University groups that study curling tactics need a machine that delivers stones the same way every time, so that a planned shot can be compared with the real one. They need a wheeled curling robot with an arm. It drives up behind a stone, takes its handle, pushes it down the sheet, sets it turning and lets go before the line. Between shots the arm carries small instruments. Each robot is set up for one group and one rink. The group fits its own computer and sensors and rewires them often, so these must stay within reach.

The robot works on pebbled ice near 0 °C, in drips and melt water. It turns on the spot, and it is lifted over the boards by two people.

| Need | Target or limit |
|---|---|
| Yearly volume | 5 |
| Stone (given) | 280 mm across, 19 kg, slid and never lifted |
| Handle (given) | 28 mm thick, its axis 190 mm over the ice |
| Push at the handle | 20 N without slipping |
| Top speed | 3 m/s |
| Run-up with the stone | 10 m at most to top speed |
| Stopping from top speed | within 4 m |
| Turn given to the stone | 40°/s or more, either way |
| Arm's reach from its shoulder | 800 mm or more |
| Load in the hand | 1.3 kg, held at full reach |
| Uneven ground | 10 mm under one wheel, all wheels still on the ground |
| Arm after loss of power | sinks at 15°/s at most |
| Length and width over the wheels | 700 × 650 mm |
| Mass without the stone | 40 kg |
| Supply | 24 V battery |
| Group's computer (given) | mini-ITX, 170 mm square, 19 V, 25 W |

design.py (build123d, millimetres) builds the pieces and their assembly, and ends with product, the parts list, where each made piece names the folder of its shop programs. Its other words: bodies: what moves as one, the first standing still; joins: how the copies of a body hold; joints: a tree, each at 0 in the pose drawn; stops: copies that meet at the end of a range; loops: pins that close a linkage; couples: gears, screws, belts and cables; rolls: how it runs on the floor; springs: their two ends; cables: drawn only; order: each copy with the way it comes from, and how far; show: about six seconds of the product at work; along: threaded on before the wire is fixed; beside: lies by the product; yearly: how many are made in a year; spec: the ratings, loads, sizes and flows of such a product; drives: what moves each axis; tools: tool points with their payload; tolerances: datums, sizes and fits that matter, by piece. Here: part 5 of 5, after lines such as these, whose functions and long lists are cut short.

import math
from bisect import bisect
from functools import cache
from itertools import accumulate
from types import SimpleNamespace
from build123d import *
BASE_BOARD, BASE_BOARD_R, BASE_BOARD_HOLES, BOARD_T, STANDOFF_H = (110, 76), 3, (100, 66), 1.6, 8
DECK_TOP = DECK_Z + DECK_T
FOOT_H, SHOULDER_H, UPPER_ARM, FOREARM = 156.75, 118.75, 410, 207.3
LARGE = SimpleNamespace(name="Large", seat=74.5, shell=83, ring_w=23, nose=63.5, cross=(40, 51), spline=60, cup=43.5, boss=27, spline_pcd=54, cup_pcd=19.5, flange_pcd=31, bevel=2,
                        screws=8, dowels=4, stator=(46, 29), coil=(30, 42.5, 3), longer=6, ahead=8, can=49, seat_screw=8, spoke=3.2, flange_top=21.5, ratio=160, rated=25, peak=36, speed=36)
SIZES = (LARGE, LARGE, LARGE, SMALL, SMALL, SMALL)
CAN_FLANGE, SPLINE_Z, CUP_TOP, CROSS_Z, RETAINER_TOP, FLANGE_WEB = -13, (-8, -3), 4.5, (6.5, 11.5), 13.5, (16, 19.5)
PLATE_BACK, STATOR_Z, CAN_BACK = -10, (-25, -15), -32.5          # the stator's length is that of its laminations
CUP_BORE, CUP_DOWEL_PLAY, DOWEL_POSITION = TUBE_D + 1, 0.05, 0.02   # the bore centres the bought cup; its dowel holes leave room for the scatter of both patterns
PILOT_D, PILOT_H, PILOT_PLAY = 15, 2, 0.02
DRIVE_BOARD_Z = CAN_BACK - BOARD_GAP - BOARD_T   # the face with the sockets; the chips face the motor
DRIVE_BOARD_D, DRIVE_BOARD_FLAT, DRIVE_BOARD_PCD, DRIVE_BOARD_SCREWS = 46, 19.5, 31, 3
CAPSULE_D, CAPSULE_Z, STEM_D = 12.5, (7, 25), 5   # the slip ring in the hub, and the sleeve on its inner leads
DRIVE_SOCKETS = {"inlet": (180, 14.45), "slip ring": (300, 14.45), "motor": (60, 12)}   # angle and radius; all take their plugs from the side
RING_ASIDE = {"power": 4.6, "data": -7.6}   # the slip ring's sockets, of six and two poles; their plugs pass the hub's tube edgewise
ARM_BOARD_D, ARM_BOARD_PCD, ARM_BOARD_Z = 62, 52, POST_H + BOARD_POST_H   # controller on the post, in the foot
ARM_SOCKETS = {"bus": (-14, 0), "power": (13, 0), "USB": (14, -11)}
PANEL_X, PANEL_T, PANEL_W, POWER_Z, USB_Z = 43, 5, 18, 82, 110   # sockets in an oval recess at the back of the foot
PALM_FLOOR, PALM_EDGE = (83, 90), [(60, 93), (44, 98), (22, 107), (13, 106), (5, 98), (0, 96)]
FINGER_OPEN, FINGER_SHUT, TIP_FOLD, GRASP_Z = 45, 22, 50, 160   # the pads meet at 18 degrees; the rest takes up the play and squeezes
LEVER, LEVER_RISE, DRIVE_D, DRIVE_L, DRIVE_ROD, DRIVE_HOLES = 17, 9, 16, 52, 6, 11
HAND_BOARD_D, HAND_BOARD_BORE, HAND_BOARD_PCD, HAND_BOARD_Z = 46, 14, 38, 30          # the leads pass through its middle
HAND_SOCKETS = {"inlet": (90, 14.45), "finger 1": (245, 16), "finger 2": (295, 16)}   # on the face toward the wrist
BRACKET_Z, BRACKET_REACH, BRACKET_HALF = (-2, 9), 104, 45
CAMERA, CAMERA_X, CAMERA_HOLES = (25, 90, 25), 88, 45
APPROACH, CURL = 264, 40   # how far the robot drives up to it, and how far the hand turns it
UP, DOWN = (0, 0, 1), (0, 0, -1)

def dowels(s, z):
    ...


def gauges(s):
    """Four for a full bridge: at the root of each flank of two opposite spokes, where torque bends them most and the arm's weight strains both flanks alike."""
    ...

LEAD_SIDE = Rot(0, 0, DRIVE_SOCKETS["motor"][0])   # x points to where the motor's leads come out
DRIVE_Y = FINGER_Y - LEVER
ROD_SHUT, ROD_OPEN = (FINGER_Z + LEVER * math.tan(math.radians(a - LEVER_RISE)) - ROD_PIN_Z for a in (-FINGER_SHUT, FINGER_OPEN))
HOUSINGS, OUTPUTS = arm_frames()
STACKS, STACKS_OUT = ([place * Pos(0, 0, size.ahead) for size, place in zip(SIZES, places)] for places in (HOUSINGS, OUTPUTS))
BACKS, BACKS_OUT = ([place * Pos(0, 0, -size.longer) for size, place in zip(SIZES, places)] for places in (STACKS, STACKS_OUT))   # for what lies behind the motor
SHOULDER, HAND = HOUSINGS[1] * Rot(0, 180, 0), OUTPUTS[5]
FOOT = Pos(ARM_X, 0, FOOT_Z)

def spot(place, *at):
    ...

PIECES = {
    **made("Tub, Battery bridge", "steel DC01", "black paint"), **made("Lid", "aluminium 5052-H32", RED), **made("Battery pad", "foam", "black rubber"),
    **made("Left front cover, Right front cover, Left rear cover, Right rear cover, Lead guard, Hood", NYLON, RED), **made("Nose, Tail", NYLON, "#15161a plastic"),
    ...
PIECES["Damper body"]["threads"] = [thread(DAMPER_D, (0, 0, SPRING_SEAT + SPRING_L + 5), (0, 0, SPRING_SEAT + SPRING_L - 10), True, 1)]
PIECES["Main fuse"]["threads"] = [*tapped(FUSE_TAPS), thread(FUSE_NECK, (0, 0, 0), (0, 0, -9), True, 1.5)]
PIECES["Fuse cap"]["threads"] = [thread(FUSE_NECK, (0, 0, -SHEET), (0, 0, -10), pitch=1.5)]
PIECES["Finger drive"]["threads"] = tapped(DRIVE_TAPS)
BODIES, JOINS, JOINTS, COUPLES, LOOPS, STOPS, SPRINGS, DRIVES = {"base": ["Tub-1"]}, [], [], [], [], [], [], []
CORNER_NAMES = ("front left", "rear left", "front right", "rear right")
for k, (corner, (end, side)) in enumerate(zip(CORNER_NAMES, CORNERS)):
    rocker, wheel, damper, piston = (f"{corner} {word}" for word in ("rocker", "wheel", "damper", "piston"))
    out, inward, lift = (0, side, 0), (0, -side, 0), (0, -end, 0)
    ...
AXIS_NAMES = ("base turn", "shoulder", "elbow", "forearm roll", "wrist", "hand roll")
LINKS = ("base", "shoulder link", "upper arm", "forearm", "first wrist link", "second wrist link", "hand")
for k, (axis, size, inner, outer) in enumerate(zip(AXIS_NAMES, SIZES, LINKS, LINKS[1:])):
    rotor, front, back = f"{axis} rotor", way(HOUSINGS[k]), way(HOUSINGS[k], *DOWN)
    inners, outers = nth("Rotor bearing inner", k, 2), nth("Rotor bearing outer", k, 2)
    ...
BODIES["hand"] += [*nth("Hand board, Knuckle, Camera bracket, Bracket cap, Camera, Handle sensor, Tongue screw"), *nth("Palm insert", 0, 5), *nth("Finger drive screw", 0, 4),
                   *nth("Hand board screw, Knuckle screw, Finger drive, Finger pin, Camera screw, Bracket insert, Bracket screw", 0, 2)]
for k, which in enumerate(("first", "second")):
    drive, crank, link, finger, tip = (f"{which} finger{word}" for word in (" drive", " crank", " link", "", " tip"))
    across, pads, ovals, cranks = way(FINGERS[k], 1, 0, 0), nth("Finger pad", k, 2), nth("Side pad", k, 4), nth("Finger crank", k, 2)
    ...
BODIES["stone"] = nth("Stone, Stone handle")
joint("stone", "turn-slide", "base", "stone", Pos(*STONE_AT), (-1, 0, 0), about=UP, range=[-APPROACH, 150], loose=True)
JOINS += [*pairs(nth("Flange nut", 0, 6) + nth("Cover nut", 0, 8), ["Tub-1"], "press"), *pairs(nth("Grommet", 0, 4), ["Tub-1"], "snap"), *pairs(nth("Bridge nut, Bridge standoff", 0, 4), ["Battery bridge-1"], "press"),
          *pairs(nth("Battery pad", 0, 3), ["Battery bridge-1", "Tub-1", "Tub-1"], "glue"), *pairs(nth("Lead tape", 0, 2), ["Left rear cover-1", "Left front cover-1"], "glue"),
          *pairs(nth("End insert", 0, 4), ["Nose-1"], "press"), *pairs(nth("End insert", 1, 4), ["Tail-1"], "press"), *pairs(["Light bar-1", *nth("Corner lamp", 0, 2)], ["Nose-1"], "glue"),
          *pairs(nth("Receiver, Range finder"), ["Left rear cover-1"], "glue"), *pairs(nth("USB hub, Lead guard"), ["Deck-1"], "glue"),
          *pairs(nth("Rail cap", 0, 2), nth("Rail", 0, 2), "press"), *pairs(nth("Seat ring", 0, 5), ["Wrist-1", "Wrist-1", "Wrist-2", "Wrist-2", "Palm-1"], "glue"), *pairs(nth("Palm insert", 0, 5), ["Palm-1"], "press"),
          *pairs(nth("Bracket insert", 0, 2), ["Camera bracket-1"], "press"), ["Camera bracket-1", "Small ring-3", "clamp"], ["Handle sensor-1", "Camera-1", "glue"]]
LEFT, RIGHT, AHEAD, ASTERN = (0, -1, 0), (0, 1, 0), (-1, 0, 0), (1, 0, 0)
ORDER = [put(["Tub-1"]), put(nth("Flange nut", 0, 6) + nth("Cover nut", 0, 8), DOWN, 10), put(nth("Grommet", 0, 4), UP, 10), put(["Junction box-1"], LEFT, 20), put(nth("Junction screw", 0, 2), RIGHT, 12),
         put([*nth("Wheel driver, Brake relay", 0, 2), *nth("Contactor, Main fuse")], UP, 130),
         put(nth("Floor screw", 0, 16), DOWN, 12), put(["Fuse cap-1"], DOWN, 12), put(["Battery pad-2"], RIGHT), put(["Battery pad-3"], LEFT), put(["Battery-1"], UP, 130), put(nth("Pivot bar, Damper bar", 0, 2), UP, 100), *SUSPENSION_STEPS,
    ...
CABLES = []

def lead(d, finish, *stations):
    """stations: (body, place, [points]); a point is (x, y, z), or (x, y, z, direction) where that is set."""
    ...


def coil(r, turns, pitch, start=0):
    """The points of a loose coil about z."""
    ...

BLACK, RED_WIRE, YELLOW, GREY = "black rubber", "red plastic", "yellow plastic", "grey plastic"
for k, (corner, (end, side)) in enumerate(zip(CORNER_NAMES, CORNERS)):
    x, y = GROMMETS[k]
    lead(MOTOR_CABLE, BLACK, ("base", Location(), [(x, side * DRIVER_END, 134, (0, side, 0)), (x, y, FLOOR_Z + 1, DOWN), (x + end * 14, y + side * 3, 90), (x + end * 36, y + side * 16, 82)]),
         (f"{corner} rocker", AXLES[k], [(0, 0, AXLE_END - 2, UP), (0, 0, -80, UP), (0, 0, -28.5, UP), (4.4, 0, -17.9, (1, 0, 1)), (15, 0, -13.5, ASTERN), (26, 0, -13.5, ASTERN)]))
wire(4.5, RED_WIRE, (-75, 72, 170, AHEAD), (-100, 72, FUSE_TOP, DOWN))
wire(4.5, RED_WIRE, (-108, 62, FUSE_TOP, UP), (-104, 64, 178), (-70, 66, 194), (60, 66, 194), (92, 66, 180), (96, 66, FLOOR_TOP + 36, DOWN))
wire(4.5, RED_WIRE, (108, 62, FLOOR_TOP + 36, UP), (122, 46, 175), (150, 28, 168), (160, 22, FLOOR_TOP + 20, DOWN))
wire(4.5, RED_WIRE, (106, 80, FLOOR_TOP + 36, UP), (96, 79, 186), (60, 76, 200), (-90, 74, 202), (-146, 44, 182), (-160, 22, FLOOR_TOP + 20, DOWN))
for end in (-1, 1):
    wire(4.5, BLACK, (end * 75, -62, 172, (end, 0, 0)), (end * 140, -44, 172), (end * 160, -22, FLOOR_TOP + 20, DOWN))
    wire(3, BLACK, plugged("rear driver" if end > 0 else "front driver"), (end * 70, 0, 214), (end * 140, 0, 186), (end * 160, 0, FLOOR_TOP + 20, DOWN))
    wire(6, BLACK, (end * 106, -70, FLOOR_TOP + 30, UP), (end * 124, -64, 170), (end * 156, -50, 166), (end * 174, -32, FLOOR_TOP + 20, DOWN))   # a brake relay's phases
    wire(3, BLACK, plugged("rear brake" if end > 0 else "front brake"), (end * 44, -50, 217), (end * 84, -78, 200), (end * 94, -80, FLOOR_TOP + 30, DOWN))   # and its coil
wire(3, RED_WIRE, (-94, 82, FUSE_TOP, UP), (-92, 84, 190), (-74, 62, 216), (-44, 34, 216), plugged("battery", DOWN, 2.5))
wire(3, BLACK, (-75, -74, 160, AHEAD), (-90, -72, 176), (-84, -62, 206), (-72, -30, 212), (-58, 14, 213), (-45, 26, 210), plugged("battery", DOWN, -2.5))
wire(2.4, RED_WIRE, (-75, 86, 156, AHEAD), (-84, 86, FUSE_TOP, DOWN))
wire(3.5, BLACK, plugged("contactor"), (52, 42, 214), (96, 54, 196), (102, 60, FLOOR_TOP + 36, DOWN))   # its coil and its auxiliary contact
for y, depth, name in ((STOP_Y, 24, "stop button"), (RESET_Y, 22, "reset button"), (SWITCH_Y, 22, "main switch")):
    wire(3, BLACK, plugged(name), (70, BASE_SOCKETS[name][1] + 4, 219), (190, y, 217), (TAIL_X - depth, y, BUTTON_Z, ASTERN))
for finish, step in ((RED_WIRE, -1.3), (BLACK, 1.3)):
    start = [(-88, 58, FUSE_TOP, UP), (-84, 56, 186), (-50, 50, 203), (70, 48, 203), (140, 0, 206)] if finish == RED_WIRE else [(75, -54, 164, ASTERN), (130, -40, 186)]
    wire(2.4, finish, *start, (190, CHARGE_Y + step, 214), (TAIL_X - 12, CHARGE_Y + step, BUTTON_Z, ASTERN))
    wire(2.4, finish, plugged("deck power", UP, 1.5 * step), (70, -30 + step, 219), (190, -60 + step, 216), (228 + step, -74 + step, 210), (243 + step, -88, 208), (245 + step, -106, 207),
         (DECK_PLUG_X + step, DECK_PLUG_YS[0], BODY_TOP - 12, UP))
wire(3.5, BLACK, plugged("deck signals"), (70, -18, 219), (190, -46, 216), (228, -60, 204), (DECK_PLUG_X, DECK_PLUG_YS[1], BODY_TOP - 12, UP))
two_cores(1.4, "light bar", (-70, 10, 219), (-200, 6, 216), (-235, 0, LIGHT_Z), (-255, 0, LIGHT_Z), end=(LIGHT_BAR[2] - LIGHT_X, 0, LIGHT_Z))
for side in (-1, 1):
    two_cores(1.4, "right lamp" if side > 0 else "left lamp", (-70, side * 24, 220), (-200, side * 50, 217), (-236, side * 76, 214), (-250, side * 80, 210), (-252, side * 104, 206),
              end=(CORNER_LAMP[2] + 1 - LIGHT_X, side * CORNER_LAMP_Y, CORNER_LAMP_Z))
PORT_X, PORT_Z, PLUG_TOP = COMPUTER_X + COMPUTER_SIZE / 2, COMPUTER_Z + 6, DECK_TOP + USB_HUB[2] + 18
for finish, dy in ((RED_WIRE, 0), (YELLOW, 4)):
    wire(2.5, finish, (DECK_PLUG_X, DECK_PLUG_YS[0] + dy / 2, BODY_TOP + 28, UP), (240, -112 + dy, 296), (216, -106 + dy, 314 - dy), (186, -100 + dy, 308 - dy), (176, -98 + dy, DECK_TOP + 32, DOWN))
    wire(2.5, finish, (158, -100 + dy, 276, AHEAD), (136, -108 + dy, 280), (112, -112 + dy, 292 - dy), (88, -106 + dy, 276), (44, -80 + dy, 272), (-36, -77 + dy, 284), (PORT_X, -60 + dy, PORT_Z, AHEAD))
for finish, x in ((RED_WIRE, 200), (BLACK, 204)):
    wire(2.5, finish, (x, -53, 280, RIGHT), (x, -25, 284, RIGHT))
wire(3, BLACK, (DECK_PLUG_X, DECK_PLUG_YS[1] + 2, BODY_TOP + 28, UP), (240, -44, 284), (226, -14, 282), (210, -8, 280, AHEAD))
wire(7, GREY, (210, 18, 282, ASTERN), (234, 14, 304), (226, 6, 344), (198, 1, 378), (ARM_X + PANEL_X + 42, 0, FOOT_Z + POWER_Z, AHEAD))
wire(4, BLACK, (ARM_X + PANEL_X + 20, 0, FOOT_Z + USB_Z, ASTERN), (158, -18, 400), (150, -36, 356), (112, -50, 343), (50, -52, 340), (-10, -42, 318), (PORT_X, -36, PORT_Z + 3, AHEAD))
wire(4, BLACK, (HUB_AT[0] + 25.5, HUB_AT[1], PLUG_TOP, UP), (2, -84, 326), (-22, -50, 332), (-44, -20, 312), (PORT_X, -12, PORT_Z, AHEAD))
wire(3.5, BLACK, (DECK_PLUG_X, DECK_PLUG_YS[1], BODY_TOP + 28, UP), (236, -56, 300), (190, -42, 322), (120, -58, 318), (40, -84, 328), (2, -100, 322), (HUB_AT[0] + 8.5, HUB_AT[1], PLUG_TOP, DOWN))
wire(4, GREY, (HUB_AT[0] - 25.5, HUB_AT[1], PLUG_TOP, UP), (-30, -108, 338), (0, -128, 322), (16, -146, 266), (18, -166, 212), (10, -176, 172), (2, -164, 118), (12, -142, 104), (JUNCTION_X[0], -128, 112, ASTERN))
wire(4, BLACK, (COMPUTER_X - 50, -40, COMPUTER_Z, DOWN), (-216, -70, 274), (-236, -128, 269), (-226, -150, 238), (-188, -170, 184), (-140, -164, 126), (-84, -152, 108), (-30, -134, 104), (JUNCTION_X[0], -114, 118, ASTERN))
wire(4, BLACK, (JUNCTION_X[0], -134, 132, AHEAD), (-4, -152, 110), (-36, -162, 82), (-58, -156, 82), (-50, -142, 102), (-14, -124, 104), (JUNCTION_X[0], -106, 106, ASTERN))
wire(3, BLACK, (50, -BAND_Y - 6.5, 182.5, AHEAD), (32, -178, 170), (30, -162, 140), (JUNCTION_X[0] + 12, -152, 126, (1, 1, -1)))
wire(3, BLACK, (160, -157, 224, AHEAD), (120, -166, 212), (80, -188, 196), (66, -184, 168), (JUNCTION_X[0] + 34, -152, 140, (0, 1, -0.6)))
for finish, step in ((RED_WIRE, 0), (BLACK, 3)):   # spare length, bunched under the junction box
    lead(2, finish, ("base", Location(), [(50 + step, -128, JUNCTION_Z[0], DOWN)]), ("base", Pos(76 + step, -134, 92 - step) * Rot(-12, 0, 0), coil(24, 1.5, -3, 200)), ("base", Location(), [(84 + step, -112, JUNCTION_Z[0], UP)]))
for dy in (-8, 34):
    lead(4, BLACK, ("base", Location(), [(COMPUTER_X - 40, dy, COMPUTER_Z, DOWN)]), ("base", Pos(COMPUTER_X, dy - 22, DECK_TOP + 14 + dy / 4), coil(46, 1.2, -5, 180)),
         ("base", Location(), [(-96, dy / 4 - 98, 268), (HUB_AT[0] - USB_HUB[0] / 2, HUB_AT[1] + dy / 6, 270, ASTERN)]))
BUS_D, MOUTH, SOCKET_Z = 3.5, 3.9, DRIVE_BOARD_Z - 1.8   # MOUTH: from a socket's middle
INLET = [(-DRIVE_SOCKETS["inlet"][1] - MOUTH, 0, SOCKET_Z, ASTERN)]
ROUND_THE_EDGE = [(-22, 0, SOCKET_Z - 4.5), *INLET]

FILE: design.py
BUS_WAYS = ([(SHOULDER, [(79, 0, 9), (74, 6, 22)]), (SHOULDER * Pos(58, 0, 27), coil(14, 1.3, 4, 20)), (BACKS[1], INLET)],
            [(OUTPUTS[1], [(8, 0, 39.5), (60, 0, 34), (150, -15, 28)]), (OUTPUTS[1] * Pos(UPPER_ARM / 2, 0, 28), coil(15, 1, 5, 270)), (OUTPUTS[1], [(UPPER_ARM - 90, 0, 35)]), (BACKS[2], INLET)],
            [(OUTPUTS[2], [(8, 0, 39.5), (50, -6, 32)]), (OUTPUTS[2] * Pos(100, 0, 23), coil(14, 1, 5, 270)), (OUTPUTS[2], [(145, 0, 29)]), (BACKS[3], ROUND_THE_EDGE)],
            *([(OUTPUTS[k], [(-4, 3, 32)]), (OUTPUTS[k] * Pos(-11, 0, 42) * Plane.YZ.location, coil(10, 1.1, -4)), (BACKS[k + 1], ROUND_THE_EDGE)] for k in (3, 4)),
            [(HAND, [(3, -2, HAND_BOARD_Z + 3), (11, -9, 39), (12, -14, 58), (17, -13, 70), (20, -8, 58), (15, -7, 44), (9, -4, 36), (1, 2, HAND_BOARD_Z + 2), (0, HAND_SOCKETS["inlet"][1] - MOUTH, HAND_BOARD_Z - BOARD_T - 1.8, RIGHT)])])
ARM_BOARD_TOP = ARM_BOARD_Z + BOARD_T
lead(BUS_D, RED_WIRE, ("base", FOOT, [(ARM_SOCKETS["bus"][0] - MOUTH, 0, ARM_BOARD_TOP + 1.8, AHEAD), (-28, 0, ARM_BOARD_TOP + 12)]), ("base", FOOT * Pos(-8, 0, 82), coil(20, 1, 16, 210)), ("base", BACKS[0], [(-28, 0, SOCKET_Z - 8), *INLET]))
for z, name, side in ((POWER_Z, "power", 1), (USB_Z, "USB", -1)):
    lead(3, BLACK, ("base", FOOT, [(PANEL_X - 10, 0, z, AHEAD), (12, side * 24, z - 1), (-16, side * 26, 80), (-4, side * 12, 80), (*ARM_SOCKETS[name], ARM_BOARD_TOP + 10, DOWN)]))
for k, (size, inner, outer) in enumerate(zip(SIZES, LINKS, LINKS[1:])):
    edge = DRIVE_BOARD_FLAT + 2
    lead(3, YELLOW, (inner, BACKS[k] * LEAD_SIDE, [(size.coil[1] / 2 - 0.5, 0, STATOR_Z[0] - size.coil[2], DOWN), (edge, 0, CAN_BACK - 1), (edge, 0, DRIVE_BOARD_Z), (DRIVE_SOCKETS["motor"][1] + MOUTH, 0, SOCKET_Z, AHEAD)]))
    angle, r = DRIVE_SOCKETS["slip ring"]
    for d, finish, y in ((3, RED_WIRE, RING_ASIDE["power"]), (2, BLACK, RING_ASIDE["data"])):
        lead(d, finish, (inner, BACKS[k] * Rot(0, 0, angle), [(0, y / 6, DRIVE_BOARD_Z - 1, DOWN), (3.5, y / 2, DRIVE_BOARD_Z - 4.5), (r - MOUTH, y, SOCKET_Z, ASTERN)]))
    for x, y, z in (gauge.position for gauge in gauges(size)):
        aside = y + math.copysign(0.7, y)
        lead(0.8, GREY, (outer, STACKS_OUT[k], [(x, aside, z, UP), (0.9 * x, aside, size.flange_top + 2), (0.5 * x, aside, CAPSULE_Z[1] + 1), (0.1 * x, 0, CAPSULE_Z[1] + 2)]))
    lead(BUS_D, RED_WIRE, (outer, STACKS_OUT[k], [(0, 0, CAPSULE_Z[1], UP)]), *((outer, *station) for station in BUS_WAYS[k]))
for side, name in ((-1, "finger 1"), (1, "finger 2")):   # the motor's two cores and the position sensor's three
    angle, r = HAND_SOCKETS[name]
    for finish, dx in ((RED_WIRE, -0.8), (GREY, 0.8)):
        loop = [(-side * x, side * y, z) for x, y, z in ((8, 20, 36), (15, 18, 44), (17, 14, 56), (13, 10, 46), (8, 6, 36))]
        way_down = [(0, side * DRIVE_Y, PALM_FLOOR[1] - DRIVE_L, DOWN), *loop, (-side * 3, side * 3, HAND_BOARD_Z, DOWN)]
        lead(1.4, finish, ("hand", HAND * Pos(dx, 0, 0), way_down), ("hand", HAND * Rot(0, 0, angle), [(r - MOUTH, dx, HAND_BOARD_Z - BOARD_T - 1.5, ASTERN)]))

# The camera's lead hangs outside, and slides through its loop round the forearm; a loose coil on the deck gives it 1 m of slack
lead(4, BLACK, ("hand", HAND, [(CAMERA_X - CAMERA[0] / 2, 30, 24, AHEAD), (30, 46, 40), (-20, 48, 50)]),
     ("forearm", Location(), [(-424, 30, 342), (-398, 14, 398), (-394, -6, 470)]),
     ("forearm", OUTPUTS[2], [(122, 20, -8), (106, -12, -3), (98, -33, 22), (97, -18, 46), (99, 12, 49)]),
     ("base", Location(), [(-360, -96, 524), (-304, -80, 446), (-236, -68, 428), (-152, -56, 411), (-86, -24, 372), (-40, 4, 334)]),
     ("base", Pos(-33, 56, DECK_TOP + 43) * Plane.YZ.location, coil(40, 4, -5, 180)), ("base", Location(), [(PORT_X, 12, PORT_Z, AHEAD)]))
lead(2, BLACK, ("hand", HAND, [(CAMERA_X + CAMERA[0] / 2 + 5, BRACKET_HALF - 3, BRACKET_Z[1] + 7, RIGHT), (CAMERA_X + 10, 54, 17), (CAMERA_X, CAMERA[1] / 2, 18, LEFT)]))


# ---------------------------------------------------------------- a delivery: drive up to the stone, grip it, push and curl it, let go
def act(seconds, arm, fingers, roll, stone, curl=0):
    hand = {f"{which} finger {part}": value for which in ("first", "second") for part, value in zip(("drive", "tip"), fingers)}
    return {"move": {**dict(zip(AXIS_NAMES, arm)), **hand, "roll": roll, "stone.slide": stone, "stone.turn": curl}, "seconds": seconds}


RAISED, ABOVE, GRIPPING = (-20, -18, 12, 25, -20, -30), (-6, -10, 5, 2.5, -7, 26), (-5.7, 0.1, 0.1, 0.7, -1.1, 24)
WIDE, AJAR, PINCHED = (ROD_OPEN, 0), (9, 0), (-2.45, 0)   # the rod's stroke and the tip's fold
SHOW = [act(0.9, RAISED, WIDE, APPROACH / 2, -APPROACH / 2), act(0.9, ABOVE, AJAR, APPROACH, -APPROACH), act(0.7, GRIPPING, AJAR, APPROACH, -APPROACH), act(0.8, GRIPPING, PINCHED, APPROACH, -APPROACH),
        act(1.5, (*GRIPPING[:5], GRIPPING[5] + CURL), PINCHED, 700, -APPROACH, -CURL), act(0.8, (*GRIPPING[:5], GRIPPING[5] + CURL), AJAR, 1000, -APPROACH, -CURL),
        act(0.5, (*ABOVE[:5], ABOVE[5] + CURL), AJAR, 1150, -APPROACH, -CURL), act(1, RAISED, (0, 0), 1250, 150, -2 * CURL)]

# ---------------------------------------------------------------- what is held closer than usual
# A hub's dowel holes are reamed in a jig that sits on the cup's pilot, with the flange screwed on; the flange's are then eased, and the two stay a pair
HUB_PILOT = [(CUP_BORE - PILOT_PLAY) / 2, 0, CUP_TOP - 1]
TOLERANCES = {"Large output hub": {"datums": [[LARGE.boss / 2 - 0.5, 0, CUP_TOP], HUB_PILOT],
                                   "features": [{"at": HUB_PILOT, "size": "h6", "position": DOWEL_POSITION},
                                                *({"at": list(p), "size": "H7", "position": DOWEL_POSITION} for p in dowels(LARGE, CUP_TOP + 2))]},
              "together": [["Large output hub", "Large torque flange"]]}

product = {
    "name": "Curling robot with arm", "yearly": 5, "pieces": PIECES, "bodies": BODIES, "joins": JOINS, "joints": JOINTS, "stops": STOPS, "loops": LOOPS, "couples": COUPLES,
    "springs": SPRINGS, "drives": DRIVES, "cables": CABLES, "order": ORDER, "beside": ["Stone-1", "Stone handle-1"],
    "tools": [{"on": "Palm-1", "at": spot(HAND, 0, 0, GRASP_Z), "payload_kg": 1.3}],
    "rolls": {"along": list(AHEAD), "wheels": [[f"{corner} wheel", f"Tyre-{k + 1}"] for k, corner in enumerate(CORNER_NAMES)]},
    "tolerances": TOLERANCES,
    "show": SHOW,
    "spec": {"grams": 32000, "volts": 24},   # the mass is an estimate: base 23 kg, arm and hand 5, deck 4
}
